**Background**

Owners of small bench milling machines need to drill holes at set angles, cut arcs and machine sloping faces on small parts. They want a tilting rotary table with a self-centring chuck, worked by hand.

**Goals**

- A clamping face at least 70 mm across. Flat work is clamped straight to it with M6 screws.
- A chuck that centres round work from 3 to 25 mm without changing parts.
- Full rotation, held at any angle, readable to a quarter of a degree, with at most half a degree of lost motion.
- Tilt from flat to upright, held at any angle and readable to 2 degrees.
- When locked, it holds a 150 N cut at the top of the jaws and a twist of 2.5 N m on the table, with work of up to 5 kg. While being turned through a cut, it works against up to 1.5 N m.

**Constraints**

- 1,000 a year, at a works cost of no more than 160 euros with the chuck.
- Mass under 4.5 kg, since it is lifted on and off the machine.
- Headroom is short: with the table flat, the jaws may reach 110 mm above the machine's table.
- It stands on an area of at most 130 by 120 mm; handles may overhang. Two M8 cap screws hold it down in a single T-slot running left to right.
- It stands unbolted on a level bench at any tilt, without work.
- The chuck must also fit the buyers' small lathes: M14 x 1 nose, 13 mm long, of which the first 3 mm is a 16 mm register.
- Chips and cutting oil get everywhere. There is no power supply.
- The maker is an iron-founding and machining shop. Its gear hobber feeds only along the blank's axis, and two fitters do all the assembly.

## Design

**What the cut does to a small tilting table**

Two loads settle the locks. One is the twist of 2.5 N m on the table; a 150 N cut on a 25 mm bar gives 1.9 N m of it. The other tries to swing the tilt, and its size depends on where I put the hinge.

Mass settles the table's size. My 80 mm layout comes to about 3.8 kg. Scaled up to a 100 mm table it would weigh 1.25³ x 3.8 = 7.4 kg, so 80 mm it is.

**Where to hinge it**

The obvious layout is a cradle with the pivot under the table's centre. When upright, the front half of the body then hangs below the pivot. That half is 42.5 mm long and the sole is 9 mm thick, so the pivot stands at least 51.5 mm up. Even with the pin's centre only 5 mm under the body's top, the jaws, 58.5 mm above that top, reach 115 mm. The limit is 110.

So I hinge the body at its rear, 34.5 mm behind the table's axis and 21 mm above the machine. The jaws then reach 99.5 mm. The body lifts from the front, and the crank, which leaves at the front, swings up away from the machine. The price is a mass that moves backwards as it tilts, so the sole runs 27.5 mm behind the hinge.

The jaw tops lie 34.5 mm forward of the hinge and 78.5 mm above it, a lever of 86 mm. The cut gives 12.9 N m, 5 kg of work at the same distance 4.2, and the unit's own weight about 1.5: 19 N m in all.

An M8 bolt passes through a curved slot in a 12 mm cheek, 20 mm from the hinge, and threads into the body. At 15 N m it pulls 15 / (0.2 x 0.008) = 9.4 kN. One friction face alone holds 0.15 x 9,400 x 0.02 = 28 N m. A short lever on the bolt holds the unit's own weight while the user sets the angle; a spanner on the hexagon makes it fast for cutting. The body has 0.5 mm of side play between cheek and far lug, so the bolt draws it against the cheek without bending the lug.

The slot runs 2 degrees past upright, and a levelling screw under the body's front sets flat. Both ends can therefore be set true. A strip with a mark for each degree wraps round the cheek's edge, under a pointer on the body.

**Turning and reading**

An index plate with a pin would be cheap, but it gives only fixed angles and can't feed an arc. I use a single-start worm and a 36-tooth wheel of module 1, so one turn is 10 degrees. A 72-tooth wheel would push the worm 18 mm further out for a fineness that nobody asks for. The dial has 60 marks of 10 minutes, 1.1 mm apart on a 21 mm ring.

The worm's pitch diameter is 13.5 mm, so the tangent of its lead angle is 1/13.5 = 0.074. That is below the friction I expect of greased brass on steel, and the cut should not drive the crank back.

Our hobber can't cut a throat, so the wheel is hobbed straight through. When new, it touches the worm at a spot, and the fitters must run the pair in before setting the mesh. A throated wheel would wear more slowly, but it means buying in gears, which the cost aim argues against.

The worm shaft runs directly in a grey iron sleeve without a bush, again for cost. The sleeve's spigot is 1.5 mm eccentric, and turning it in its flange slots shifts the centre distance by about 0.13 mm each way. A collar set against a 0.02 mm feeler takes up end play.

**Carrying the table in little height**

A rolling bearing large enough to support the rim would be an expensive bought part. Instead, the table's underside slides on the body's machined top, and a 67.95 mm drum under it runs in a 68 mm bore. Only the spindle's lower end has a ball bearing, a sealed 6901. A washer's boss seats on the spindle's end, so the screw's pull doesn't load the balls. The boss is lapped until the table turns freely without lift.

A brass M5 screw locks the table by pressing on the drum. At 1 N m it pushes with 1,000 N, and friction at the tip and at the bore's far side holds 2 x 0.12 x 1,000 x 0.034 = 8.2 N m. Finger-tight, at 0.3 N m, it holds 2.4 N m. That is just short of the 2.5 N m asked, so its knurled head has a screwdriver slot.

The table is 13 mm thick with four T-slots: throat 8 mm, head space 14.5 by 5 mm. They are as shallow as low M6 nuts allow, because every millimetre of table lifts the jaws.

**The chuck**

Collets would need a whole set for 3 to 25 mm. A three-jaw scroll chuck covers the range with one set of jaws. Key-driven chucks need bevel pinions; I turn the scroll with two 5 mm bars, which saves those parts. The body is 65 mm across and the spiral's pitch is 4 mm. At its inner end the spiral rises by atan(4 / (2π x 15.5)) = 2.4 degrees, so the grip stays. I estimate 700 N at each jaw, still to be tested. Friction then holds 3 x 700 x 0.15 = 315 N at the work's rim, against 150.

The chuck screws onto a 10 mm steel backplate with the lathe's nose. A spigot centres the plate in the table, and two M6 screws and T-nuts hold it. Taken off, it leaves the T-slots free.

**Making it at 1,000 a year**

Base and body are sand-cast grey iron: patterns are cheap at this volume, and iron slides well on iron. They need 1.2 degrees of draft and 2 mm of stock on most machined faces. The body's gear room opens upwards, under the table. Both are stress-relieved before milling and boring. Table and sleeve are turned from iron bar, and the T-slots run out at the rim for the cutter.

Worm shaft, chuck body, scroll and jaws are 42CrMo4, bought quenched and tempered. Backplate, dial, collar and handwheel are free-cutting steel. The scale and pointer are laser-cut stainless. Bearing, key, circlip, grease nipple, standard screws and plain washers are bought.

**Putting it together**

The wheel is pressed onto the spindle over its key, and the bearing goes into the body from below. The table drops in, and washer and screw close it from underneath. The worm winds in through the body's 19 mm bore and the sleeve slides over it. After running in, the mesh is set; dial, collar and handwheel follow. The body goes into the base, the hinge pin is pushed through and held by a set screw, and the clamp is fitted. Backplate and chuck come last. Whether two fitters manage 1,000 a year isn't shown; running in and lapping must be timed.

**Check against the brief**

- Clamping face: met, 80 mm against 70, with M6 nuts.
- Round work of 3 to 25 mm: met; the jaws close to 1.5 mm, and two teeth of each still bear at 30 mm.
- Rotation: met, a full circle, locked at any angle and readable to 10 minutes against 15.
- Lost motion: to be tested. Tooth backlash, end play and drum play give (0.04 + 0.02 + 0.05) / 18, or 0.35 degrees against 0.5. The worm shaft's 0.04 mm play in its sleeve comes on top; it must be added in, and that fit closed up if the sum is over.
- Tilt: met, 0 to 90 degrees, marked in single degrees against 2.
- Locked cut of 150 N and twist of 2.5 N m: met by calculation for tilt (28 N m against 19) and rotation (8.2 against 2.5), but only with spanner and screwdriver. The chuck's grip is to be tested.
- Turning against 1.5 N m: to be tested; I estimate 35 N at the handle.
- Mass: met, about 3.8 kg against 4.5.
- Height: met, 99.5 mm against 110.
- Standing area: met, 115 by 108 mm against 130 by 120.
- Hold-down: met. Both screws lie on one line, 56 mm apart, and are reached with the body tilted up.
- Standing unbolted: to be tested, upright being the worst case.
- Lathe nose: met; the chuck is threaded M14 x 1 to 15 mm deep for the 13 mm nose, with a 16 mm recess 3.5 mm deep for the 3 mm register.
- Chips and oil: to be tested. The table covers the gear room, and the washer's rim shuts the bore below.
- Works cost: not costed; a costing against the 160 euros is due before release. The plain journals, bushless sleeve, straight-hobbed wheel and bar-driven chuck serve it.

Some weak spots stay open. The wheel will wear faster than a throated one, and the sleeve can close the mesh by only 0.13 mm; how long that lasts must be tested. Cuts in the wrong direction can unscrew the chuck, so it is tightened with 10 N m, four times the twist asked. If trial cuts at 150 N still loosen it, the nose needs a lock, which isn't in the model yet. The shallow slots don't take standard DIN 508 nuts, so three spare low ones are supplied. The scroll has no stop at its open end, and the jaws can wind right out. It needs a stop there, or the jaws a mark for their 30 mm limit.

design.py (build123d, millimetres) builds the pieces and their assembly, and ends with product, the parts list, where each made piece names the folder of its shop programs. Part 1 of 2:

FILE: design.py
"""Tilting rotary table, 80 mm, 36:1, with a 65 mm bar-operated three-jaw scroll chuck."""

from math import acos, atan, atan2, cos, degrees, dist, hypot, pi, radians, sin, sqrt, tan

from build123d import *


DRAFT, STOCK, ROOT_R = 1.2, 2, 2  # sand castings: degrees, metal left on faces to be machined, inside corners
PLAY, TIGHT = 0.04, 0.04  # running fit and press fit, both on the shaft
SNUG = 0.02  # locating fit, on the spigot
EDGE, REAM = 0.5, 0.2  # usual chamfer, and what a reamer takes
TICK_ANGLE, TABLE_TICK_DEEP, DIAL_TICK_DEEP = 60, 0.2, 0.15  # engraved vees
KNURL_PITCH, KNURL_ANGLE, KNURL_DEEP, KNURL_FLANK, KNURL_LAND = 1.2, 30, 0.25, 45, 0.05  # diamond knurl, DIN 82 RGE

# Base and body have their origin on the table's axis, level with the sole.
SOLE_T, SOLE_ROUND, SOLE_CORNER = 9, 2.5, 6
SOLE_BACK = 62  # the sole reaches under the upright table
HINGE_Y, HINGE_Z, HINGE_D = 34.5, 21, 10
PIN_D = HINGE_D - 0.03
CHEEK_OUT, CHEEK_IN, CHEEK_BACK, CHEEK_R, CHEEK_CORNER = -57.5, -45.5, 47, 27.5, 4
CHEEK_FRONT, CHEEK_TOP, CHEEK_STOCK = HINGE_Y - CHEEK_R, HINGE_Z + CHEEK_R, 2.5
SOLE_PLAN = [(-43, -24), (-21, -46), (17, -46), (50.5, -38), (57.5, -22), (57.5, SOLE_BACK), (-38, SOLE_BACK),
             (-50, CHEEK_BACK), (-50, CHEEK_FRONT + 6), (-43, -2)]
LUG_IN, LUG_OUT, LUG_R = 44, 54, 9.5  # far hinge lug
TILT, TILT_SPARE, CLAMP_R, ARC_SLOT_W = 90, 2, 20, 8.4  # the slot runs past both ends, so that flat and upright can be set true
CLAMP_Y = HINGE_Y - CLAMP_R
MOUNT_AT = [(-28, 12), (28, 12)]  # bolts to the machine, near the hinge and reached with the body tilted up
MOUNT_D, MOUNT_HEAD_D, MOUNT_HEAD_H = 9, 17, 3.5  # for ISO 4762 M8
MOUNT_ROOM_D, MOUNT_ROOM_H = 20, 3  # pockets in the body, over the bolts' heads
LEVEL_AT, LEVEL_D, LEVEL_L = (0, -34), 6, 10  # levelling screw

BODY_LOW, BODY_TOP = 11, 41
BODY_SIDE, BODY_FRONT, BODY_BACK, HEEL_R = 42, 42.5, 45, 10
LOCK_ANGLE, LOCK_FACE, LOCK_Z = 225, 43.4, 37
CRANK_ANGLE, CRANK_FACE = 17, 44.5
EAR_X, EAR_Y, WORM_WALL = 55.5, -13.5, 43  # the corner that carries the worm's flange
PAD_TOP, SIDE_PLAY = 29, 0.5  # hinge pads
PADS = [(CHEEK_IN, 8), (LUG_IN - SIDE_PLAY, 24)]  # face and front end of each
CAVITY_D, CAVITY_FLOOR, BOSS_D, BOSS_TOP, BOSS_HOLE = 54, 17, 33, 23, 20
DRUM_BORE, DRUM_BORE_DEEP = 68, 8  # the table's upper journal
BEARING_BORE, BEARING_D, BEARING_W, BEARING_SPLIT, BEARING_Z = 12, 24, 6, 15.8, 14.5  # 6901, sealed on both sides
BEARING_SEAT, SPINDLE_D = BEARING_D - 0.01, BEARING_BORE + 0.01  # M7 and m5
INDEX_ANGLE, INDEX_FROM, INDEX_TO, INDEX_DEEP = -28, 41, 45, 0.25
PIN_SCREW_D, PIN_SCREW_L = 5, 5

# Worm gear, single start, right-handed
MODULE, TEETH, SHIFT, PRESSURE, BACKLASH = 1, 36, 1, 20, 0.04
WORM_PD, WORM_HALF = 13.5, 9
WHEEL_R, LEAD = MODULE * TEETH / 2, pi * MODULE
LEAD_ANGLE = degrees(atan(MODULE / WORM_PD))
CENTRES, WORM_Z = WHEEL_R + SHIFT * MODULE + WORM_PD / 2, 27
WHEEL_TIP, WHEEL_ROOT = WHEEL_R + (SHIFT + 1) * MODULE, WHEEL_R + (SHIFT - 1.25) * MODULE
WORM_TIP, WORM_ROOT = WORM_PD / 2 + MODULE, WORM_PD / 2 - 1.25 * MODULE
WORM_ROOT_W = LEAD / 2 - 2.5 * MODULE * tan(radians(PRESSURE))
WHEEL_W, WHEEL_BORE, WHEEL_HUB_D = 7, 17, 30
KEY_W, KEY_H, KEY_D, KEY_IN_SHAFT, KEY_IN_HUB = 3, 3.7, 10, 2.5, 1.4  # Woodruff key DIN 6888 3 x 3.7

# Crank: lengths run along the worm's axis from the point of mesh.
WORM_HOLE, WORM_HOLE_END = 19, -11
ECCENTRIC = 1.5  # the sleeve's spigot lies under the worm's axis, so that turning the flange in its slots sets the mesh
OIL_HOLE, OIL_AT, OIL_ANGLE = 2, 52.5, 35  # feeds the journal and the collar's thrust face
JOURNAL_D, SHAFT_D, THRUST_AT, FLAT_R, FLAT_FROM, FLAT_TO = 10, 8, 18, 3.2, 68, 84
FLANGE_D, FLANGE_W, FLANGE_T, FLANGE_PITCH = 39, 23, 5, 29
FLANGE_SCREW_D, FLANGE_SCREW_L, FLANGE_HOLE, FLANGE_SLOT = 4, 12, 4.5, 2
DIAL_AT, DIAL_D, DIAL_L, DIAL_BORE, DIAL_TICKS = 56, 21, 10.5, 15, 60
DIAL_TICK_L = [5, 3, 3, 4, 3, 3]  # one degree, in steps of ten minutes
DIAL_GAP, SLEEVE_INDEX_L = 0.15, 4
END_PLAY = 0.02  # the collar is pushed home against a feeler before its screw is tightened
COLLAR_D, COLLAR_L, COLLAR_RIM_D, COLLAR_RIM_T = 18, 19, 20.5, 1.5
HUB_AT, HUB_D, HUB_L, HANDWHEEL_D, HANDWHEEL_T = DIAL_AT + END_PLAY + COLLAR_L, 17, 10.5, 35, 8
HANDLE_D, HANDLE_L, HANDLE_R, HANDLE_ANGLE = 8.5, 20.5, 12, 142
STUD_D, STUD_L = 6, 8  # threaded ends of handle and lever
GRUB_D, GRUB_L, DIAL_GRUB_D, DIAL_GRUB_L, DIAL_GRUB, COLLAR_GRUB, HUB_GRUB = 4, 5, 3, 3, 7.5, 15.3, 5  # set screws

# Table: z = 0 is its underside.
TABLE_D, TABLE_T, TABLE_ANGLE, TABLE_TICKS, TABLE_TICK_L = 80, 13, -6, 72, [4, 2.5]
SLOTS, THROAT_W, LIP_T, TEE_W, TEE_H = 4, 8, 5, 14.5, 5  # the widths of DIN 650 size 8, but only as deep as its own low M6 nuts need
SLOT_END, CENTRE_D, CENTRE_DEEP = 14.5, 10, 9
DRUM_D, DRUM_H = DRUM_BORE - 0.05, 5.7  # runs in the body just over the worm, and the lock screw bears on it
WHEEL_LOW = WORM_Z - WHEEL_W / 2 - BODY_TOP
WHEEL_L = -DRUM_H - WHEEL_LOW
# The spindle screw draws the washer's boss hard against the spindle's end, so that its pull does not pass through the balls.
KEEPER_BOSS_D, KEEPER_BOSS = 11.5, 0.5  # lapped at assembly until the table turns freely without lift, and again after wear
SPINDLE_END = BEARING_Z + KEEPER_BOSS - BODY_TOP
KEEPER_D, KEEPER_T, KEEPER_HOLE, KEEPER_SINK = 15.5, 3.5, 5.5, 11.2
KEEPER_RIM_D, KEEPER_GAP = 23.5, 0.5  # its rim shuts the bearing's bore against chips
KEEPER_SCREW_D, KEEPER_SCREW_L = 5, 12
BOLT_D, BOLT_L, BOLT_HOLE, BOLT_HEAD_D, BOLT_HEAD_H = 6, 14, 6.6, 10.5, 5  # for ISO 4762 M6, whose tip stays 1 off the slot's floor
NUT_W, NUT_T, NUT_BOSS_D, NUT_H = 12, 4, 7.8, 6.5

PLATE_T, PLATE_ROUND = 10, 2
PILOT_L, FOUR_SLOT_R = 6, 19.5  # centring pilot, and a bolt hole over each T-slot
THREE_SLOT_R, THREE_SLOT_ANGLE = 29.5, 225  # bolt holes for tables with three slots
NOSE_D, NOSE_PITCH, NOSE_L = 14, 1, 13  # chuck mount M14 x 1
REGISTER_D, REGISTER_L = 16, 3  # centres the chuck behind the thread

# Chuck: z = 0 is the backplate's face, and jaw A lies along x.
CHUCK_D, CHUCK_LOW, CHUCK_TOP, CHUCK_EDGE, CHUCK_ANGLE = 65, 11, 25, 0.8, 204
CHUCK_HUB_D, CHUCK_NECK_D, CHUCK_BORE, RECESS_D, RECESS_TOP = 25, 28, 13, 58, 16
JAWS, GUIDE_W, UNDERCUT_W, GUIDE_FLOOR, TONGUE_GAP, TONGUE_LOW, TONGUE_T = 3, 10, 10.4, 13.5, 6.4, 18.5, 4
SCROLL_LOW, SCROLL_ANGLE, SCROLL_PLAY = 2.5, 120, 0.05
SCROLL_BACK_D, SCROLL_BACK = 38, 4  # recess for the circlip
SPIRAL_R, SPIRAL_PITCH, SPIRAL_TURNS, RIB_W, RIB_LOW, RIB_TOP = 15.5, 4, 3, 1.9, 13.7, 15.9
JAW_W, JAW_WAIST, JAW_NOSE, JAW_PLAY = GUIDE_W - 0.05, 6, 0.75, 0.05
JAW_STEPS, STEP_R = [(10, 35.5), (19.5, 31), (30, 26)], 16  # outer end and height of each
TEETH_FROM, TEETH_TO, TOOTH_T, TOOTH_R, TOOTH_W, TOOTH_H = 2.5, 27, 1.95, 11, 7, 2.1
TOOTH_FIRST = SPIRAL_R - SPIRAL_PITCH * (2.5 + SCROLL_ANGLE / 360)  # two teeth of each jaw bear up to a grip of 30
JAW_TRAVEL = SPIRAL_R + SPIRAL_PITCH * (SPIRAL_TURNS - 0.5 - 2 / JAWS) - TOOTH_FIRST  # each jaw still has a whole tooth on the spiral
BAR_D, BAR_L, BAR_HOLE, BAR_DEEP, BAR_SINK = 5, 80, 5.1, 9, 6.2
BODY_BAR_Z, SCROLL_BAR_Z, SCROLL_BAR_ANGLE = 19.7, 6.7, -15

# Table lock, tilt clamp, scale and pointer
LOCK_D, LOCK_DOG_D, LOCK_DOG_L, LOCK_SHANK, LOCK_CONE, LOCK_L = 5, 3.5, 1.2, 14.5, 3, 26.5
LOCK_HEAD_D, LOCK_SLOT_W, LOCK_SLOT_DEEP = 10, 1, 1.5
# The lever holds the tilt while it is set, a spanner on the hexagon for cutting; the washer is picked so that the lever stands up.
CLAMP_D, CLAMP_L, CLAMP_AF, CLAMP_CORNERS, CLAMP_HEAD, CLAMP_WASHER_T = 8, 26, 14, 16.2, 13, 1.6
LEVER_D, LEVER_L, LEVER_AT, LEVER_ANGLE, LEVER_ROUND = 7, 17, 7, 50, 3
SHEET_T, SCALE_W, SCALE_TAIL, SCALE_FOOT = 0.8, 10.5, 10, 14.5
SCALE_X, SCALE_SCREW_Y, SCALE_SCREW_Z = CHEEK_OUT + SCALE_W / 2, 41, 10.5
SCALE_TICK_L, SCALE_TICK_DEEP = [4.5, 2.5, 2.5, 2.5, 2.5, 3.5, 2.5, 2.5, 2.5, 2.5], 0.15
POINTER_Y, POINTER_Z, POINTER_W, POINTER_L, POINTER_TIP, POINTER_LAND = -0.5, 16, 8, 6.2, 6.5, 0.4
PAN_D, PAN_L, PAN_HOLE, PAN_WASHER_T = 3, 5, 3.4, 0.5

# Circlip DIN 471 25 x 1.2 and grease nipple DIN 71412 A M6
CLIP_SLOT = 1.3  # groove width
CLIP_T = 1.2  # ring thickness
CLIP_LUG = 4.4  # height of the lugs, across the ring
CLIP_B = 3  # ring's width opposite the gap
CLIP_HOLE = 2  # plier holes
CLIP_WIDE = 4  # width of a lug, along the ring
CLIP_GROOVE = 23.9  # groove diameter
CLIP_GAP = 4.2  # gap between the lugs, fitted
NIPPLE_D = 6  # thread, major diameter
NIPPLE_DEEP = 5.5  # length of the thread
NIPPLE_AF = 7  # hexagon, across flats
NIPPLE_BODY = 3  # height of the hexagon
NIPPLE_ANGLE = 0  # the head's lean from the thread's axis
NIPPLE_Z = 3  # height at which the head's axis leaves the thread's
NIPPLE_OUT = 0  # along the head's axis to its foot
NIPPLE_HEAD = 6.5  # diameter of the head's bead, which the coupler grips

# Tapped holes: depth of thread, depth drilled
PITCH = {3: 0.5, 4: 0.7, 5: 0.8, 6: 1, 8: 1.25, NOSE_D: NOSE_PITCH}
PAN_TAP, FLANGE_TAP, CLAMP_TAP, KEEPER_TAP, LEVER_TAP = (4.6, 5.6), (9, 11.5), (15, 18), (11, 14), (9.5, 11)
NOSE_TAP, LOCK_TAP = NOSE_L + 2, LOCK_FACE - DRUM_BORE / 2
STUD_RELIEF, NOSE_RELIEF, CLAMP_RELIEF, WORM_RELIEF = 2, 2, 2.5, 6  # run-outs of threads

ON = (Align.CENTER, Align.CENTER, Align.MIN)
UNDER = (Align.CENTER, Align.CENTER, Align.MAX)


def polar(r, angle):
    return r * cos(radians(angle)), r * sin(radians(angle))


def radial(r, angle, z):
    """The plane that faces outward at that place on a cylinder about z."""
    return Plane((*polar(r, angle), z), x_dir=polar(1, angle + 90), z_dir=polar(1, angle))


def leftward(x, y, z):
    return Plane((x, y, z), x_dir=(0, -1, 0), z_dir=(-1, 0, 0))


def lean(z):
    """How far the body's cast walls have drawn in at that height."""
    return (z - BODY_LOW + STOCK) * tan(radians(DRAFT))


# Where the pieces sit on each other
CRANK = Plane((*polar(CENTRES, CRANK_ANGLE), WORM_Z), x_dir=polar(1, CRANK_ANGLE), z_dir=polar(1, CRANK_ANGLE - 90))
WORM_PHASE = LEAD * ((CRANK_ANGLE - TABLE_ANGLE) * TEETH / 360 + 0.5) % LEAD  # a groove takes the nearest tooth
SPIGOT_AT = (0, -ECCENTRIC)
OIL_SEAT = radial(DIAL_D / 2, OIL_ANGLE, OIL_AT)
KEY_AT = (WHEEL_BORE / 2 - KEY_IN_SHAFT + KEY_D / 2, 0, WHEEL_LOW + KEY_D / 2)  # it enters the wheel before the press fit grips
# Angle and length of each tick. With the slots square to the base, a tick of the rim meets the index.
RIM_MARKS = [(INDEX_ANGLE + 360 * (k + 1) / TABLE_TICKS, TABLE_TICK_L[k % len(TABLE_TICK_L)]) for k in range(TABLE_TICKS)]
DIAL_MARKS = [(360 * k / DIAL_TICKS, DIAL_TICK_L[k % len(DIAL_TICK_L)]) for k in range(DIAL_TICKS)]
FLANGE_HOLES = [(-FLANGE_PITCH / 2, 0), (FLANGE_PITCH / 2, 0)]
SCALE_SEATS = [Plane((SCALE_X, SCALE_SCREW_Y, CHEEK_TOP)), Plane((SCALE_X, CHEEK_FRONT, SCALE_SCREW_Z), x_dir=(1, 0, 0), z_dir=(0, -1, 0))]
POINTER_SEAT = Plane((lean(POINTER_Z) - BODY_SIDE, POINTER_Y, POINTER_Z), x_dir=(0, 1, 0), z_dir=(-1, 0, tan(radians(DRAFT))))
CLAMP_SEAT = leftward(CHEEK_IN, CLAMP_Y, HINGE_Z)
LOCK_SEAT = radial(LOCK_FACE, LOCK_ANGLE, LOCK_Z)
NIPPLE_SEAT = radial(WORM_WALL - lean(WORM_Z - ECCENTRIC - 0.6 * NIPPLE_AF), CRANK_ANGLE, WORM_Z - ECCENTRIC)
PIN_SCREW_SEAT = radial(BODY_BACK, 90, HINGE_Z)
PLATE_HOLES = [polar(FOUR_SLOT_R, a) for a in (0, 180, 90, 270)] + [polar(THREE_SLOT_R, THREE_SLOT_ANGLE + 120 * k) for k in range(3)]
ARC_SLOT = (180 + TILT_SPARE, 180 - TILT - TILT_SPARE + degrees((ARC_SLOT_W - CLAMP_D) / 2 / CLAMP_R))  # its upper end stops the tilt
BODY_BAR_SEATS = [radial(CHUCK_D / 2, 180 / JAWS, BODY_BAR_Z)]
SCROLL_BAR_SEATS = [radial(CHUCK_D / 2, SCROLL_BAR_ANGLE + 120 * k, SCROLL_BAR_Z) for k in range(3)]
DIAL_SEAT, COLLAR_SEAT, HUB_SEAT = radial(DIAL_D / 2, -60, DIAL_GRUB), radial(COLLAR_D / 2, -90, COLLAR_GRUB), radial(HUB_D / 2, 90, HUB_GRUB)
HANDLE_SEAT = Plane((*polar(HANDLE_R, HANDLE_ANGLE), HUB_L + HANDWHEEL_T))
LEVER_SEAT = radial(CLAMP_AF / 2, 90, LEVER_AT)


def profile(*corners):
    """A turned outline from corners (r, z) or (r, z, chamfer)."""
    points = []
    for k, (r, z, *size) in enumerate(corners):
        for other in (corners[k - 1], corners[k + 1]) if size else ():
            share = size[0] / dist((r, z), other[:2])
            points.append((r + (other[0] - r) * share, z + (other[1] - z) * share))
        if not size:
            points.append((r, z))
    return points


def rod(d, low, top, edge=EDGE):
    return profile((0, low), (d / 2, low, edge), (d / 2, top, edge), (0, top))


def core(d):
    """The radius of a thread's relief."""
    return d / 2 - 0.7 * PITCH[d]


def stud(d, length, relief):
    """Corners of a thread that hangs under z = 0, with its relief."""
    return (0, -length), (d / 2, -length, d / 2 - core(d)), (d / 2, -relief), (core(d), -relief), (core(d), 0)


# Turned outlines, from the lower end up
TABLE = profile((0, SPINDLE_END), (SPINDLE_D / 2, SPINDLE_END, EDGE), (SPINDLE_D / 2, WHEEL_LOW),
                ((WHEEL_BORE + TIGHT) / 2, WHEEL_LOW, EDGE), ((WHEEL_BORE + TIGHT) / 2, -DRUM_H),
                (DRUM_D / 2, -DRUM_H, 0.2), (DRUM_D / 2, 0), (TABLE_D / 2, 0), (TABLE_D / 2, TABLE_T, 0.3), (0, TABLE_T))
WHEEL = profile((0, 0), (WHEEL_TIP, 0), (WHEEL_TIP, WHEEL_W), (WHEEL_HUB_D / 2, WHEEL_W), (WHEEL_HUB_D / 2, WHEEL_L, EDGE), (0, WHEEL_L))
BACKPLATE = profile((0, -PILOT_L), ((CENTRE_D - SNUG) / 2, -PILOT_L, EDGE), ((CENTRE_D - SNUG) / 2, 0), (TABLE_D / 2, 0, 0.3),
                    (TABLE_D / 2, PLATE_T), ((REGISTER_D - SNUG) / 2, PLATE_T), ((REGISTER_D - SNUG) / 2, PLATE_T + REGISTER_L, 0.3),
                    *[(r, PLATE_T + REGISTER_L - z, *c) for r, z, *c in stud(NOSE_D, NOSE_L - REGISTER_L, NOSE_RELIEF)[::-1]])
SHAFT_END = HUB_AT + HUB_L + HANDWHEEL_T - EDGE
WORM_SHAFT = profile((0, -WORM_HALF), (WORM_TIP, -WORM_HALF, 1.5), (WORM_TIP, WORM_HALF), (WORM_ROOT - 0.1, WORM_HALF),
                     (WORM_ROOT - 0.1, WORM_HALF + WORM_RELIEF), (WORM_TIP, WORM_HALF + WORM_RELIEF), (WORM_TIP, THRUST_AT),
                     ((JOURNAL_D - PLAY) / 2, THRUST_AT), ((JOURNAL_D - PLAY) / 2, DIAL_AT - EDGE, 0.3),
                     ((SHAFT_D - PLAY) / 2, DIAL_AT - EDGE), ((SHAFT_D - PLAY) / 2, SHAFT_END, EDGE), (0, SHAFT_END))
SPIGOT = profile((0, THRUST_AT), ((WORM_HOLE - SNUG) / 2, THRUST_AT, EDGE), ((WORM_HOLE - SNUG) / 2, CRANK_FACE), (0, CRANK_FACE))
SLEEVE = profile((0, CRANK_FACE), (FLANGE_D / 2, CRANK_FACE, 0.3),
                 (FLANGE_D / 2, CRANK_FACE + FLANGE_T, 0.3), (DIAL_D / 2, CRANK_FACE + FLANGE_T), (DIAL_D / 2, DIAL_AT), (0, DIAL_AT))
DIAL = profile((0, 0), (DIAL_D / 2, 0), (DIAL_D / 2, DIAL_L, 0.3), (0, DIAL_L))
COLLAR = profile((0, 0), ((DIAL_BORE - PLAY) / 2, 0, 0.2), ((DIAL_BORE - PLAY) / 2, DIAL_GAP + DIAL_L), (COLLAR_RIM_D / 2, DIAL_GAP + DIAL_L),
                 (COLLAR_RIM_D / 2, DIAL_GAP + DIAL_L + COLLAR_RIM_T, EDGE), (COLLAR_D / 2, DIAL_GAP + DIAL_L + COLLAR_RIM_T),
                 (COLLAR_D / 2, COLLAR_L, 0.8), (0, COLLAR_L))
HANDWHEEL = profile((0, 0), (HUB_D / 2, 0, 0.8), (HUB_D / 2, HUB_L), (HANDWHEEL_D / 2, HUB_L, 0.8),
                    (HANDWHEEL_D / 2, HUB_L + HANDWHEEL_T, 0.8), (0, HUB_L + HANDWHEEL_T))
HANDLE = profile(*stud(STUD_D, STUD_L, STUD_RELIEF), (HANDLE_D / 2, 0), (HANDLE_D / 2, HANDLE_L, 1.5), (0, HANDLE_L))
LEVER = profile(*stud(STUD_D, STUD_L, STUD_RELIEF), (LEVER_D / 2, 0), (LEVER_D / 2, LEVER_L), (0, LEVER_L))
CLAMP_BOLT = profile(*stud(CLAMP_D, CLAMP_L, CLAMP_RELIEF), (CLAMP_CORNERS / 2, 0, EDGE), (CLAMP_CORNERS / 2, CLAMP_HEAD, 2), (0, CLAMP_HEAD))
LOCK_SCREW = profile((0, 0), (LOCK_DOG_D / 2, 0, 0.3), (LOCK_DOG_D / 2, LOCK_DOG_L), (LOCK_D / 2, LOCK_DOG_L + 0.6), (LOCK_D / 2, LOCK_SHANK),
                     (LOCK_HEAD_D / 2, LOCK_SHANK + LOCK_CONE), (LOCK_HEAD_D / 2, LOCK_L, EDGE), (0, LOCK_L))
CHUCK_BODY = profile((0, 0), ((CHUCK_HUB_D - PLAY) / 2, 0, EDGE), ((CHUCK_HUB_D - PLAY) / 2, SCROLL_BACK - CLIP_SLOT),
                     (CLIP_GROOVE / 2, SCROLL_BACK - CLIP_SLOT), (CLIP_GROOVE / 2, SCROLL_BACK), ((CHUCK_HUB_D - PLAY) / 2, SCROLL_BACK),
                     ((CHUCK_HUB_D - PLAY) / 2, CHUCK_LOW), (CHUCK_D / 2, CHUCK_LOW, 0.3), (CHUCK_D / 2, CHUCK_TOP, CHUCK_EDGE), (0, CHUCK_TOP))
REGISTER = profile((0, 0), (REGISTER_D / 2 + EDGE, 0), (REGISTER_D / 2, EDGE), (REGISTER_D / 2, REGISTER_L + EDGE), (0, REGISTER_L + EDGE))
SCROLL = profile((0, SCROLL_LOW), (CHUCK_D / 2, SCROLL_LOW, CHUCK_EDGE), (CHUCK_D / 2, CHUCK_LOW - SCROLL_PLAY, CHUCK_EDGE),
                 (RECESS_D / 2 - EDGE, CHUCK_LOW - SCROLL_PLAY), (RECESS_D / 2 - EDGE, RIB_LOW), (0, RIB_LOW))
SCROLL_BORE = profile((0, SCROLL_LOW), (SCROLL_BACK_D / 2, SCROLL_LOW), (SCROLL_BACK_D / 2, SCROLL_BACK), (CHUCK_HUB_D / 2, SCROLL_BACK),
                      (CHUCK_HUB_D / 2, CHUCK_LOW - EDGE, 0.3), (CHUCK_NECK_D / 2 + EDGE, CHUCK_LOW - EDGE), (CHUCK_NECK_D / 2 + EDGE, RIB_TOP), (0, RIB_TOP))
HINGE_PIN = rod(PIN_D, 0, LUG_OUT - CHEEK_OUT)
TOMMY_BAR = rod(BAR_D, 0, BAR_L)
KEEPER = profile((0, -KEEPER_BOSS), (KEEPER_BOSS_D / 2, -KEEPER_BOSS), (KEEPER_BOSS_D / 2, 0), (KEEPER_D / 2, 0), (KEEPER_D / 2, KEEPER_GAP),
                 (KEEPER_RIM_D / 2, KEEPER_GAP, 0.3), (KEEPER_RIM_D / 2, KEEPER_T), (0, KEEPER_T))


def turned(outline, bore=0):
    """The outline revolved about z; a bore goes through and is chamfered at both mouths."""
    low, top = outline[0][1], outline[-1][1]
    if bore:
        outline = outline[1:-1] + [(bore / 2 + 0.4, top), (bore / 2, top - 0.4), (bore / 2, low + 0.4), (bore / 2 + 0.4, low)]
    with BuildPart() as blank:
        with BuildSketch(Plane.XZ):
            Polygon(*outline, align=None)
        revolve(axis=Axis.Z)
    return blank.part


def drilled(d, deep):
    """A blind hole under z = 0, with the drill's point."""
    return turned([(0, -deep - 0.3 * d), (d / 2, -deep), (d / 2, 0), (0, 0)])


def tapped(d, thread, deep):
    return drilled(d - PITCH[d], deep) + turned([(0, -thread), (d / 2, -thread), (d / 2, 0), (0, 0)])


def reamed(d, deep):
    return drilled(d - REAM, deep + 1) + turned([(0, -deep), (d / 2, -deep), (d / 2, 0), (0, 0)])


def ticks(d, marks, deep, z=0):
    """The vees that are engraved round a rim, from that height up."""
    half = 2 * deep * tan(radians(TICK_ANGLE / 2))
    with BuildPart() as vees:
        for length in {length for _, length in marks}:
            with BuildSketch(Plane.XY.offset(z)), Locations(*[Rot(Z=angle) for angle, own in marks if own == length]):
                Polygon((d / 2 - deep, 0), (d / 2 + deep, -half), (d / 2 + deep, half), align=None)
            extrude(amount=length)
    return vees.part


def knurled(blank, d, low, top):
    """The blank with a diamond knurl on its rim, between those heights."""
    count, root = round(pi * d * cos(radians(KNURL_ANGLE)) / KNURL_PITCH), d / 2 - KNURL_DEEP
    half = pi * root / count
    rows = round((top - low) * tan(radians(KNURL_ANGLE)) / half)
    step = (top - low) / rows
    with BuildPart() as point:
        with BuildSketch(radial(root - KNURL_LAND, 0, low)):
            Polygon((half - KNURL_LAND, 0), (0, step - KNURL_LAND), (KNURL_LAND - half, 0), (0, KNURL_LAND - step))
        extrude(amount=KNURL_DEEP + KNURL_LAND, taper=KNURL_FLANK)
    with BuildPart() as piece:
        add(blank)
        add(turned([(root, low), (d, low), (d, top), (root, top)]), mode=Mode.SUBTRACT)
        with Locations(*[Pos(Z=row * step) * Rot(Z=360 * (k + row / 2) / count) for row in range(1, rows) for k in range(count)]):
            add(point.part)
    return piece.part


def upright(x0, x1, y0, y1, top, front_r, back_r):
    """A cast wall that stands on the sole, with rounded shoulders."""
    with BuildPart() as wall:
        with BuildSketch(Plane(((x0 + x1) / 2, (y0 + y1) / 2, -STOCK))):
            Rectangle(x1 - x0, y1 - y0)
        extrude(amount=top + STOCK, taper=DRAFT)
        for end, r in ((0, front_r), (-1, back_r)):
            fillet(wall.faces().sort_by(Axis.Z)[-1].edges().sort_by(Axis.Y)[end], r)
    return wall.part


def base_casting():
    with BuildPart() as casting:
        with BuildSketch(Plane.XY.offset(-STOCK)) as plan:
            Polygon(*SOLE_PLAN, align=None)
            fillet(plan.vertices().filter_by(lambda v: not -SOLE_CORNER < v.Y < SOLE_BACK - SOLE_CORNER), SOLE_CORNER)
        extrude(amount=SOLE_T + STOCK, taper=DRAFT)
        fillet(casting.edges().group_by(Axis.Z)[-1], SOLE_ROUND)
        add(upright(CHEEK_OUT - CHEEK_STOCK, CHEEK_IN + CHEEK_STOCK, CHEEK_FRONT - STOCK, CHEEK_BACK + CHEEK_STOCK,
                    CHEEK_TOP + STOCK, CHEEK_R + STOCK, CHEEK_CORNER))
        add(upright(LUG_IN - STOCK, LUG_OUT, HINGE_Y - LUG_R, HINGE_Y + LUG_R, HINGE_Z + LUG_R, LUG_R - 1, LUG_R - 1))
        sole = casting.faces().filter_by(Plane.XY).filter_by_position(Axis.Z, SOLE_T - EDGE, SOLE_T + EDGE).sort_by(SortBy.AREA)[-1]
        fillet(sole.edges().filter_by(Axis.Y).filter_by(lambda e: LUG_IN - 2 * STOCK < abs(e.center().X) < LUG_IN), ROOT_R)
    return casting.part


def cheek_outline():
    """The cheek in (y, z)."""
    with BuildSketch() as cheek:
        with Locations((CHEEK_FRONT, 0)):
            Rectangle(CHEEK_BACK - CHEEK_FRONT, CHEEK_TOP, align=Align.MIN)
        front, back = cheek.vertices().group_by(Axis.Y)[-1].sort_by(Axis.X)
        fillet(front, CHEEK_R)
        fillet(cheek.vertices().sort_by_distance(back)[0], CHEEK_CORNER)
    return cheek.sketch


def arc_slot():
    with BuildSketch() as slot:
        with BuildLine(mode=Mode.PRIVATE):
            arc = CenterArc((HINGE_Y, HINGE_Z), CLAMP_R, ARC_SLOT[1], ARC_SLOT[0] - ARC_SLOT[1])
        SlotArc(arc, ARC_SLOT_W)
    return slot.sketch


def make_base():
    with BuildPart() as base:
        add(base_casting())
        split(bisect_by=Plane.XY)
        split(bisect_by=Plane.YZ.offset(CHEEK_OUT))
        with Locations(((CHEEK_IN + LUG_IN) / 2, HINGE_Y, SOLE_T)):  # room for the body
            Box(LUG_IN - CHEEK_IN, 3 * CHEEK_R, CHEEK_TOP, align=ON, mode=Mode.SUBTRACT)
        with BuildSketch(Plane.YZ.offset(CHEEK_OUT)):
            Circle(2 * CHEEK_TOP)
            add(cheek_outline(), mode=Mode.SUBTRACT)
            add(arc_slot())
        extrude(amount=CHEEK_IN + CHEEK_STOCK - CHEEK_OUT, mode=Mode.SUBTRACT)
        with Locations(leftward(0, HINGE_Y, HINGE_Z)):
            Hole(HINGE_D / 2)
        with Locations(Plane.XY.offset(SOLE_T)), Locations(*MOUNT_AT):
            CounterBoreHole(MOUNT_D / 2, MOUNT_HEAD_D / 2, MOUNT_HEAD_H)
        with Locations(LEVEL_AT):
            Hole(LEVEL_D / 2)
        with Locations(*SCALE_SEATS):
            add(tapped(PAN_D, *PAN_TAP), mode=Mode.SUBTRACT)
    return base.part


def body_casting():
    sides = [(180, BODY_SIDE), (LOCK_ANGLE, LOCK_FACE), (270, BODY_FRONT + STOCK), (270 + CRANK_ANGLE, CRANK_FACE + STOCK),
             (0, EAR_X), (90, EAR_Y), (CRANK_ANGLE, WORM_WALL), (90, BODY_BACK + STOCK)]  # the way each faces, and how far out
    corners = [(Vector(polar(q, a + 90)) - Vector(polar(p, b + 90))) / sin(radians(b - a)) for (a, p), (b, q) in zip(sides, sides[1:] + sides)]
    parting = Plane.XY.offset(BODY_LOW - STOCK)
    with BuildPart() as casting:
        with BuildSketch(parting) as plan:
            Polygon(*corners, align=None)
            for corner, r in ((0, 3), (4, 2), (5, 5)):
                fillet(plan.vertices().sort_by_distance(corners[corner])[0], r)
        extrude(amount=BODY_TOP - BODY_LOW + 2 * STOCK, taper=DRAFT)
        for face, front in PADS:
            with BuildSketch(parting), Locations((face / 2, front)):
                Rectangle(abs(face) + 2 * STOCK, BODY_BACK + STOCK - front, align=(Align.CENTER, Align.MIN))
            extrude(amount=PAD_TOP - BODY_LOW + STOCK, taper=DRAFT)
            fillet(casting.edges(Select.NEW).filter_by_position(Axis.Z, BODY_LOW, PAD_TOP + EDGE).filter_by_position(Axis.Y, 0, BODY_BACK), ROOT_R)
        with BuildSketch(Plane.XZ) as room:  # gear room round the bearing boss
            Polygon((0, BOSS_TOP + STOCK), (BOSS_D / 2 - EDGE, BOSS_TOP + STOCK), (BOSS_D / 2, CAVITY_FLOOR),
                    (CAVITY_D / 2 - 1, CAVITY_FLOOR), (CAVITY_D / 2, BODY_TOP + STOCK), (0, BODY_TOP + STOCK), align=None)
            fillet(room.vertices().group_by(Axis.Y)[0], 3)
        revolve(axis=Axis.Z, mode=Mode.SUBTRACT)
    return casting.part


def make_body():
    with BuildPart() as body:
        add(body_casting())
        for face in (Plane.XY.offset(BODY_TOP), -Plane.XY.offset(BODY_LOW), Plane.XZ.offset(BODY_FRONT), PIN_SCREW_SEAT,
                     CRANK.offset(CRANK_FACE), CLAMP_SEAT):
            split(bisect_by=face, keep=Keep.BOTTOM)
        with Locations((LUG_IN - SIDE_PLAY, HINGE_Y, 0)):  # face of the far pad
            Box(2 * STOCK, 3 * HEEL_R, BODY_TOP, align=(Align.MIN, Align.CENTER, Align.MIN), mode=Mode.SUBTRACT)
        with BuildSketch(Plane.YZ), Locations((BODY_BACK - HEEL_R, BODY_LOW + HEEL_R)):  # the heel clears the sole as it tilts
            Rectangle(HEEL_R, HEEL_R, align=(Align.MIN, Align.MAX))
            Circle(HEEL_R, mode=Mode.SUBTRACT)
        extrude(amount=LUG_OUT, both=True, mode=Mode.SUBTRACT)
        with Locations(-Plane.XY.offset(BODY_LOW)):  # seat of bearing 6901
            CounterBoreHole(BOSS_HOLE / 2, BEARING_SEAT / 2, BEARING_Z + BEARING_W - BODY_LOW)
            CounterSinkHole(BEARING_SEAT / 2, BEARING_SEAT / 2 + EDGE, BEARING_W, 90)
        with Locations((0, 0, BODY_LOW)), Locations(*MOUNT_AT):
            Cylinder(MOUNT_ROOM_D / 2, MOUNT_ROOM_H, align=ON, mode=Mode.SUBTRACT)
        with Locations((0, 0, BODY_TOP)):
            CounterBoreHole(BOSS_D / 2 + EDGE, DRUM_BORE / 2, DRUM_BORE_DEEP, BODY_TOP - BOSS_TOP)
        chamfer(body.edges(Select.LAST).group_by(Axis.Z)[-1], EDGE)  # holds grease for the thrust face
        with Locations(CRANK.offset(CRANK_FACE)):
            with Locations(SPIGOT_AT):
                Hole(WORM_HOLE / 2, CRANK_FACE - WORM_HOLE_END)
            with Locations(*FLANGE_HOLES):
                add(tapped(FLANGE_SCREW_D, *FLANGE_TAP), mode=Mode.SUBTRACT)
        with Locations(leftward(0, HINGE_Y, HINGE_Z)):
            Hole(HINGE_D / 2)
        with Locations(CLAMP_SEAT):
            add(tapped(CLAMP_D, *CLAMP_TAP), mode=Mode.SUBTRACT)
        with Locations(POINTER_SEAT):
            add(tapped(PAN_D, *PAN_TAP), mode=Mode.SUBTRACT)
        with Locations(LOCK_SEAT):
            Hole(LOCK_D / 2, LOCK_TAP + EDGE)
        with Locations(NIPPLE_SEAT):
            Cylinder(NIPPLE_D / 2, WORM_WALL - CENTRES, align=UNDER, mode=Mode.SUBTRACT)
        with Locations(PIN_SCREW_SEAT):
            Hole(PIN_SCREW_D / 2, BODY_BACK - HINGE_Y)
        with BuildSketch(radial(INDEX_FROM, INDEX_ANGLE, BODY_TOP)):  # the line that the rim is read against
            RegularPolygon(INDEX_DEEP, 4)
        extrude(amount=INDEX_TO - INDEX_FROM, mode=Mode.SUBTRACT)
    return body.part


def make_hinge_pin():
    return turned(HINGE_PIN)


def make_clamp_bolt():
    with BuildPart() as bolt:
        add(turned(CLAMP_BOLT))
        with BuildSketch():
            RegularPolygon(CLAMP_AF / 2, 6, major_radius=False)
        extrude(amount=CLAMP_L, both=True, mode=Mode.INTERSECT)
        with Locations(LEVER_SEAT):
            add(tapped(STUD_D, *LEVER_TAP), mode=Mode.SUBTRACT)
    return bolt.part


def make_clamp_lever():
    with BuildPart() as lever:
        add(turned(LEVER))
        fillet(lever.edges().sort_by(Axis.Z)[-1], LEVER_ROUND)
    return lever.part


def scale_ticks():
    """Place and length of each degree's tick; the first lies under the pointer."""
    outer = CHEEK_R + SHEET_T
    _, y, z = POINTER_SEAT.from_local_coords((POINTER_L, 0, POINTER_TIP)) - Vector(0, HINGE_Y, HINGE_Z)
    angles = [degrees(atan2(z, -y)) + k for k in range(TILT + 1)]  # of the pointer's tip about the hinge
    return [(Rot(X=-max(a, 0)) * Pos(SCALE_W, -outer, hypot(y, z) * sin(radians(min(a, 0)))), SCALE_TICK_L[k % 10]) for k, a in enumerate(angles)]


def make_tilt_scale():
    """Its origin is on the hinge's axis, at the cheek's outer face."""
    outer = CHEEK_R + SHEET_T
    with BuildPart() as strip:
        with BuildSketch(Plane.YZ):
            with BuildLine():
                Polyline((0, outer), (SCALE_TAIL, outer), (SCALE_TAIL, CHEEK_R), (0, CHEEK_R))
                CenterArc((0, 0), CHEEK_R, 90, 90)
                Polyline((-CHEEK_R, 0), (-CHEEK_R, -SCALE_FOOT), (-outer, -SCALE_FOOT), (-outer, 0))
                CenterArc((0, 0), outer, 90, 90)
            make_face()
        extrude(amount=SCALE_W, dir=(1, 0, 0))
        with Locations((-CHEEK_OUT, -HINGE_Y, -HINGE_Z)), Locations(*SCALE_SEATS):
            Hole(PAN_HOLE / 2, 2 * SHEET_T)
        add([place * Box(2 * length, 2 * SCALE_TICK_DEEP, SCALE_TICK_DEEP, mode=Mode.PRIVATE) for place, length in scale_ticks()], mode=Mode.SUBTRACT)
    return strip.part


def make_pointer():
    with BuildPart() as pointer:
        with BuildSketch(Plane.XZ) as side:
            Polygon((-POINTER_W / 2, 0), (POINTER_L, 0), (POINTER_L, POINTER_TIP), (POINTER_L - SHEET_T, POINTER_TIP),
                    (POINTER_L - SHEET_T, SHEET_T), (-POINTER_W / 2, SHEET_T), align=None)
            fillet(side.vertices().sort_by_distance((POINTER_L, 0, 0))[0], 2 * SHEET_T)
            fillet(side.vertices().sort_by_distance((POINTER_L - SHEET_T, SHEET_T, 0))[0], SHEET_T)
        extrude(amount=POINTER_W / 2, both=True)
        with BuildSketch():
            SlotCenterPoint((POINTER_L, 0), (0, 0), POINTER_W)
            Circle(PAN_HOLE / 2, mode=Mode.SUBTRACT)
        extrude(amount=POINTER_TIP, mode=Mode.INTERSECT)
        with BuildSketch(Plane.YZ):
            Polygon((POINTER_W / 2, 2 * SHEET_T), (POINTER_W / 2, POINTER_TIP), (POINTER_LAND / 2, POINTER_TIP), align=None)
            mirror(about=Plane.YZ)
        extrude(amount=POINTER_L, dir=(1, 0, 0), mode=Mode.SUBTRACT)
    return pointer.part


def make_table():
    with BuildPart() as table:
        add(turned(TABLE))
        for width, top, deep in ((THROAT_W, TABLE_T, LIP_T), (TEE_W, TABLE_T - LIP_T, TEE_H)):
            with BuildSketch(Plane.XY.offset(top)), PolarLocations(TABLE_D / 2, SLOTS):
                SlotCenterToCenter(TABLE_D - 2 * SLOT_END, width)
            extrude(amount=-deep, mode=Mode.SUBTRACT)
        with Locations((0, 0, TABLE_T)):
            add(reamed(CENTRE_D, CENTRE_DEEP), mode=Mode.SUBTRACT)
            CounterSinkHole(CENTRE_D / 2, CENTRE_D / 2 + EDGE, CENTRE_DEEP, 90)
        with Locations(-Plane.XY.offset(SPINDLE_END)):
            add(tapped(KEEPER_SCREW_D, *KEEPER_TAP), mode=Mode.SUBTRACT)
        with Locations(KEY_AT):
            Cylinder(KEY_D / 2, KEY_W, rotation=(90, 0, 0), mode=Mode.SUBTRACT)
        add(ticks(TABLE_D, RIM_MARKS, TABLE_TICK_DEEP), mode=Mode.SUBTRACT)
    return table.part


def flank(r):
    """Half the angle of a wheel tooth at that radius."""
    pressure, here = radians(PRESSURE), acos(WHEEL_R * cos(radians(PRESSURE)) / r)
    thickness = LEAD / 2 + 2 * SHIFT * MODULE * tan(pressure) - BACKLASH
    return degrees(thickness / 2 / WHEEL_R + tan(pressure) - pressure - tan(here) + here)


def make_worm_wheel():
    # Hobbed straight through at the worm's lead angle, without a throat, and run in on its worm before the mesh is set
    twist = degrees(WHEEL_W * tan(radians(LEAD_ANGLE)) / WHEEL_R)
    with BuildSketch() as teeth:
        with BuildLine():
            for k in range(TEETH):
                at = 360 * k / TEETH - twist / 2
                up, down = ([polar(r, at + side * flank(r)) for r in (WHEEL_ROOT, WHEEL_TIP - MODULE, WHEEL_TIP)] for side in (-1, 1))
                ThreePointArc(*up)
                Line(up[-1], down[-1])
                ThreePointArc(*down)
                Line(down[0], polar(WHEEL_ROOT, at + 360 / TEETH - flank(WHEEL_ROOT)))
        make_face()
    with BuildPart() as wheel:
        add(Solid.extrude_linear_with_rotation(teeth.face(), (0, 0, 0), (0, 0, WHEEL_W), twist))
        add(turned(rod(WHEEL_HUB_D, WHEEL_W / 2, WHEEL_L)))
        with Locations((0, 0, WHEEL_L)):
            CounterSinkHole(WHEEL_BORE / 2, WHEEL_BORE / 2 + EDGE, counter_sink_angle=90)
        Box(WHEEL_BORE / 2 + KEY_IN_HUB, KEY_W, WHEEL_L, align=(Align.MIN, Align.CENTER, Align.MIN), mode=Mode.SUBTRACT)
    return wheel.part


def make_retaining_washer():
    with BuildPart() as washer:
        add(turned(KEEPER))
        with Locations((0, 0, KEEPER_T)):
            CounterSinkHole(KEEPER_HOLE / 2, KEEPER_SINK / 2, counter_sink_angle=90)
    return washer.part


def make_worm_shaft():
    mouth = WORM_ROOT_W / 2 + (WORM_TIP + 0.2 - WORM_ROOT) * tan(radians(PRESSURE))
    with BuildPart() as groove:
        with BuildLine():
            Helix(LEAD, LEAD, WORM_PD / 2)
        with BuildSketch(Plane.XZ):
            Polygon((WORM_ROOT, -WORM_ROOT_W / 2), (WORM_TIP + 0.2, -mouth), (WORM_TIP + 0.2, mouth), (WORM_ROOT, WORM_ROOT_W / 2), align=None)
        sweep(is_frenet=True)
    with BuildPart() as shaft:
        add(turned(WORM_SHAFT))
        for k in range(-4, 3):
            add(Pos(Z=WORM_PHASE + k * LEAD) * groove.part, mode=Mode.SUBTRACT)
        with Locations(*[radial(FLAT_R, a, (FLAT_FROM + FLAT_TO) / 2) for a in (90, -90)]):  # flats for the set screws
            Box(SHAFT_D, FLAT_TO - FLAT_FROM, SHAFT_D, align=ON, mode=Mode.SUBTRACT)
    return shaft.part


def make_sleeve():
    with BuildPart() as sleeve:
        add(turned(SLEEVE))
        Box(2 * FLANGE_D, FLANGE_W, DIAL_AT, align=ON, mode=Mode.INTERSECT)
        with BuildSketch(), Locations(*FLANGE_HOLES):
            SlotCenterToCenter(FLANGE_SLOT, FLANGE_HOLE, rotation=90)
        extrude(amount=DIAL_AT, mode=Mode.SUBTRACT)
        with Locations(SPIGOT_AT):
            add(turned(SPIGOT))
        with Locations(Plane.XY.offset(DIAL_AT), -Plane.XY.offset(THRUST_AT)):
            CounterSinkHole(JOURNAL_D / 2, JOURNAL_D / 2 + 0.4, counter_sink_angle=90)
        with Locations(OIL_SEAT):
            Cylinder(OIL_HOLE / 2, DIAL_D / 2, align=UNDER, mode=Mode.SUBTRACT)
        add(ticks(DIAL_D, [(90, SLEEVE_INDEX_L)], DIAL_TICK_DEEP, DIAL_AT - SLEEVE_INDEX_L), mode=Mode.SUBTRACT)
    return sleeve.part


def make_dial():
    with BuildPart() as dial:
        add(turned(DIAL, DIAL_BORE))
        with Locations(DIAL_SEAT):
            Hole(DIAL_GRUB_D / 2, DIAL_D / 2)
        add(ticks(DIAL_D, DIAL_MARKS, DIAL_TICK_DEEP), mode=Mode.SUBTRACT)
    return dial.part


def make_collar():
    with BuildPart() as collar:
        add(turned(COLLAR, SHAFT_D))
        with Locations(COLLAR_SEAT):
            Hole(GRUB_D / 2, COLLAR_D / 2)
    return collar.part


def make_handwheel():
    with BuildPart() as wheel:
        add(turned(HANDWHEEL, SHAFT_D))
        with Locations(HUB_SEAT):
            Hole(GRUB_D / 2, HUB_D / 2)
        with Locations((*polar(HANDLE_R, HANDLE_ANGLE), HUB_L)):
            Cylinder(STUD_D / 2, HANDWHEEL_T, align=ON, mode=Mode.SUBTRACT)
    return knurled(wheel.part, HANDWHEEL_D, HUB_L + EDGE, HUB_L + HANDWHEEL_T - EDGE)


def make_handle():
    return turned(HANDLE)


def make_lock_screw():
    with BuildPart() as screw:
        add(knurled(turned(LOCK_SCREW), LOCK_HEAD_D, LOCK_SHANK + LOCK_CONE, LOCK_L - EDGE))
        with Locations((0, 0, LOCK_L)):
            Box(2 * LOCK_HEAD_D, LOCK_SLOT_W, LOCK_SLOT_DEEP, align=UNDER, mode=Mode.SUBTRACT)
    return screw.part


def make_backplate():
    with BuildPart() as plate:
        add(turned(BACKPLATE))
        fillet(plate.edges().filter_by(GeomType.CIRCLE).group_by(SortBy.RADIUS)[-1].sort_by(Axis.Z)[-1], PLATE_ROUND)
        with Locations(Plane.XY.offset(PLATE_T)), Locations(*PLATE_HOLES):
            CounterBoreHole(BOLT_HOLE / 2, BOLT_HEAD_D / 2, BOLT_HEAD_H)
    return plate.part


def bar_hole():
    return turned([(0, -BAR_DEEP - 0.3 * BAR_HOLE), (BAR_HOLE / 2, -BAR_DEEP), (BAR_HOLE / 2, (BAR_HOLE - BAR_SINK) / 2), (BAR_SINK / 2 + EDGE, EDGE), (0, EDGE)])


def make_chuck_body():
    with BuildPart() as body:
        add(turned(CHUCK_BODY))
        with Locations(-Plane.XY):  # M14 x 1
            CounterBoreHole(CHUCK_BORE / 2, NOSE_D / 2, NOSE_TAP)
        add(turned(REGISTER), mode=Mode.SUBTRACT)
        with BuildSketch(Plane.XY.offset(CHUCK_LOW)):  # room for the spiral
            Circle(RECESS_D / 2)
            Circle(CHUCK_NECK_D / 2, mode=Mode.SUBTRACT)
        extrude(amount=RECESS_TOP - CHUCK_LOW, mode=Mode.SUBTRACT)
        with BuildSketch(*[radial(0, 360 * k / JAWS, 0) for k in range(JAWS)]):  # jaw guides
            for width, low, top in ((UNDERCUT_W, GUIDE_FLOOR, TONGUE_LOW), (TONGUE_GAP, TONGUE_LOW, CHUCK_TOP), (GUIDE_W, TONGUE_LOW + TONGUE_T, CHUCK_TOP)):
                with Locations((0, (low + top) / 2)):
                    Rectangle(width, top - low)
        extrude(amount=CHUCK_D, mode=Mode.SUBTRACT)
        with Locations(*BODY_BAR_SEATS):
            add(bar_hole(), mode=Mode.SUBTRACT)
    return body.part


def spiral(angle, aside=0):
    """A point of the scroll's rib, aside from its middle. The jaws close clockwise, the way that tightens the chuck on its nose."""
    return polar(SPIRAL_R + SPIRAL_PITCH * angle / 360 + aside, -angle)


def make_scroll():
    with BuildPart() as scroll:
        add(turned(SCROLL))
        add(turned(SCROLL_BORE), mode=Mode.SUBTRACT)
        with BuildSketch(Plane.XY.offset(RIB_LOW)):
            with BuildLine():
                for side in (-RIB_W / 2, RIB_W / 2):
                    for angle in range(0, 360 * SPIRAL_TURNS, 60):
                        ThreePointArc(*[spiral(angle + a, side) for a in (0, 30, 60)])
                for end in (0, 360 * SPIRAL_TURNS):
                    Line(spiral(end, -RIB_W / 2), spiral(end, RIB_W / 2))
            make_face()
        extrude(amount=RIB_TOP - RIB_LOW, dir=(0, 0, 1))
        add(knurled(scroll.part, CHUCK_D, SCROLL_LOW + EDGE, CHUCK_LOW - SCROLL_PLAY - EDGE), mode=Mode.REPLACE)
        with Locations(*SCROLL_BAR_SEATS):
            add(bar_hole(), mode=Mode.SUBTRACT)
    return scroll.part


def jaw_plan(end):
    """A jaw seen from above, from its 120 degree nose to the rounded end of a step."""
    half, land = JAW_W / 2, JAW_NOSE * tan(radians(60))
    shoulder, corner = half / tan(radians(60)), end - STEP_R + sqrt(STEP_R**2 - half**2)
    with BuildSketch() as plan:
        with BuildLine():
            Polyline((corner, half), (shoulder, half), (JAW_NOSE, land), (JAW_NOSE, -land), (shoulder, -half), (corner, -half))
            ThreePointArc((corner, -half), (end, 0), (corner, half))
        make_face()
    return plan.sketch


def jaw_tooth():
    """Rounded both ways, so that it runs anywhere in the spiral."""
    with BuildSketch() as tooth:
        Rectangle(SPIRAL_PITCH, TOOTH_W)
        for side in (-1, 1):
            with Locations((side * (TOOTH_R - TOOTH_T / 2), 0)):
                Circle(TOOTH_R, mode=Mode.INTERSECT)
    return tooth.sketch


def tooth_places(number):
    """Each jaw's teeth stand a third of a pitch further out."""
    places = [TOOTH_FIRST + SPIRAL_PITCH * (k + (number - 1) / JAWS) for k in range(-1, TEETH_TO // SPIRAL_PITCH)]
    return [(x, 0) for x in places if x > TEETH_FROM]


def make_jaw(number):
    with BuildPart() as jaw:
        for end, top in JAW_STEPS[::-1]:
            with BuildSketch(Plane.XY.offset(RECESS_TOP)):
                add(jaw_plan(end))
            extrude(amount=top - RECESS_TOP, dir=(0, 0, 1))
            chamfer(jaw.edges().group_by(Axis.Z)[-1].filter_by(Axis.X), EDGE)
        with Locations((0, 0, TONGUE_LOW + TONGUE_T / 2)), GridLocations(0, JAW_W, 1, 2):  # guide grooves
            Box(CHUCK_D, JAW_W - JAW_WAIST, TONGUE_T + JAW_PLAY, mode=Mode.SUBTRACT)
        with BuildSketch(Plane.XY.offset(RECESS_TOP)), Locations(*tooth_places(number)):
            add(jaw_tooth())
        extrude(amount=TOOTH_H, dir=(0, 0, -1))
    return jaw.part

def make_t_nut():
    with BuildPart() as nut:
        Box(NUT_W, NUT_W, NUT_T, align=ON)
        Cylinder(NUT_BOSS_D / 2, NUT_H, align=ON)
        Hole(BOLT_D / 2)
    return nut.part


def make_tommy_bar():
    return turned(TOMMY_BAR)


# Bought parts


def socket_screw(outline, key, deep):
    with BuildPart() as screw:
        add(turned(outline))
        with BuildSketch(Plane.XY.offset(outline[-1][1])):
            RegularPolygon(key / 2, 6, major_radius=False)
        extrude(amount=-deep, mode=Mode.SUBTRACT)
    return screw.part


def make_cap_screw(d, length):
    head = 1.5 * d + 1
    with BuildPart() as screw:
        add(socket_screw(profile((0, -length), (d / 2, -length, 0.1 * d), (d / 2, 0), (head / 2, 0), (head / 2, d), (0, d)), d - 1, 0.55 * d))
        fillet(screw.edges().filter_by(GeomType.CIRCLE).sort_by(Axis.Z)[-1], 0.15 * d)
        add(ticks(head, [(angle, 0.7 * d) for angle in range(5, 360, 10)], 0.15), mode=Mode.SUBTRACT)  # straight knurl
    return screw.part


def make_set_screw(d, length):
    return socket_screw(profile((0, -length), (d / 2, -length, 0.12 * d), (d / 2, 0), (0, 0)), d / 2, 0.39 * length)


def make_countersunk_screw(d, length):
    return socket_screw(profile((0, -length), (d / 2, -length, 0.1 * d), (d / 2, -0.62 * d), (1.12 * d, 0), (0, 0)), 0.6 * d, 0.44 * d)


def make_pan_screw():
    with BuildPart() as screw:
        add(turned(profile((0, -PAN_L), (PAN_D / 2, -PAN_L, 0.35), (PAN_D / 2, 0), (2.8, 0), (2.8, 2.4), (0, 2.4))))
        fillet(screw.edges().sort_by(Axis.Z)[-1], 1.3)
        with BuildSketch(Plane.XY.offset(2.4)):
            Rectangle(3, 0.7)
            Rectangle(0.7, 3)
        extrude(amount=-1.4, mode=Mode.SUBTRACT)
    return screw.part


def make_ring(bore, d, high):
    with BuildPart() as ring:
        Cylinder(d / 2, high, align=ON)
        Hole(bore / 2)
    return ring.part


def make_key():
    with BuildPart() as key:
        Cylinder(KEY_D / 2, KEY_W, rotation=(90, 0, 0))
        split(bisect_by=Plane.YZ.offset(KEY_H - KEY_D / 2), keep=Keep.BOTTOM)
    return key.part


def make_clip_ring():
    inner = CLIP_GROOVE / 2  # it sits on the groove's floor
    across = CLIP_GAP / 2 + CLIP_WIDE / 2  # from the middle to a plier hole
    with BuildPart() as ring:
        with BuildSketch() as flat:
            with Locations((0, 0.2 * CLIP_B)):
                Circle(inner + 0.8 * CLIP_B)  # off centre: the ring thins towards its lugs
            with Locations((-across, -0.6 * inner), (across, -0.6 * inner)):
                Rectangle(CLIP_WIDE, inner + CLIP_LUG, align=(Align.CENTER, Align.MAX))
            Circle(inner + CLIP_LUG, mode=Mode.INTERSECT)
            Circle(inner, mode=Mode.SUBTRACT)
            Rectangle(CLIP_GAP, inner + 2 * CLIP_LUG, align=(Align.CENTER, Align.MAX), mode=Mode.SUBTRACT)
            fillet(flat.vertices(), 0.15 * CLIP_B)
            down = sqrt((inner + CLIP_LUG - CLIP_HOLE) ** 2 - across**2)
            with Locations((-across, -down), (across, -down)):
                Circle(CLIP_HOLE / 2, mode=Mode.SUBTRACT)  # for the pliers
        extrude(amount=CLIP_T)
    return ring.part


def make_nipple_nipple():
    lean = radians(NIPPLE_ANGLE)
    along = (sin(lean), 0, cos(lean))
    with BuildPart() as nipple:
        Cylinder(NIPPLE_D / 2, NIPPLE_DEEP, align=(Align.CENTER, Align.CENTER, Align.MAX))
        chamfer(nipple.edges().group_by(Axis.Z)[0], 0.6)
        with BuildSketch():
            RegularPolygon(NIPPLE_AF / 2, 6, major_radius=False, rotation=30)  # a flat faces +x
        extrude(amount=NIPPLE_BODY)
        with BuildSketch(Plane(origin=(0, 0, NIPPLE_Z), x_dir=(along[2], 0, -along[0]), z_dir=(0, -1, 0))):  # half the head
            f = NIPPLE_OUT
            Polygon((0, 0), (3, 0), (3, f), (2.45, f + 1.4), (2.45, f + 2.8), (NIPPLE_HEAD / 2, f + 3.8), (NIPPLE_HEAD / 2, f + 4.9), (1.6, f + 7.5), (0, f + 7.5), align=None)
        revolve(axis=Axis((0, 0, NIPPLE_Z), along))
        with Locations(Plane(origin=(0, 0, NIPPLE_Z), x_dir=(along[2], 0, -along[0]), z_dir=along).offset(NIPPLE_OUT + 7.5)):
            Cylinder(1, 1, mode=Mode.SUBTRACT)
            with Locations((0, 0, -0.9)):
                Sphere(0.9)  # the ball that closes it
        with Locations((0, 0, -NIPPLE_DEEP)):
            Cylinder(1.25, NIPPLE_DEEP + NIPPLE_Z, align=(Align.CENTER, Align.CENTER, Align.MIN), mode=Mode.SUBTRACT)
    return nipple.part


def thread(male, d, start, end):
    return {"male": male, "d": d, "pitch": PITCH[d], "from": list(start), "to": list(end)}


def tap(d, seat, deep):
    return thread(False, d, seat.origin, seat.offset(-deep).origin)


def made(folder, material, finish, *threads):
    return {"folder": folder, "material": material, "finish": finish, "threads": threads}
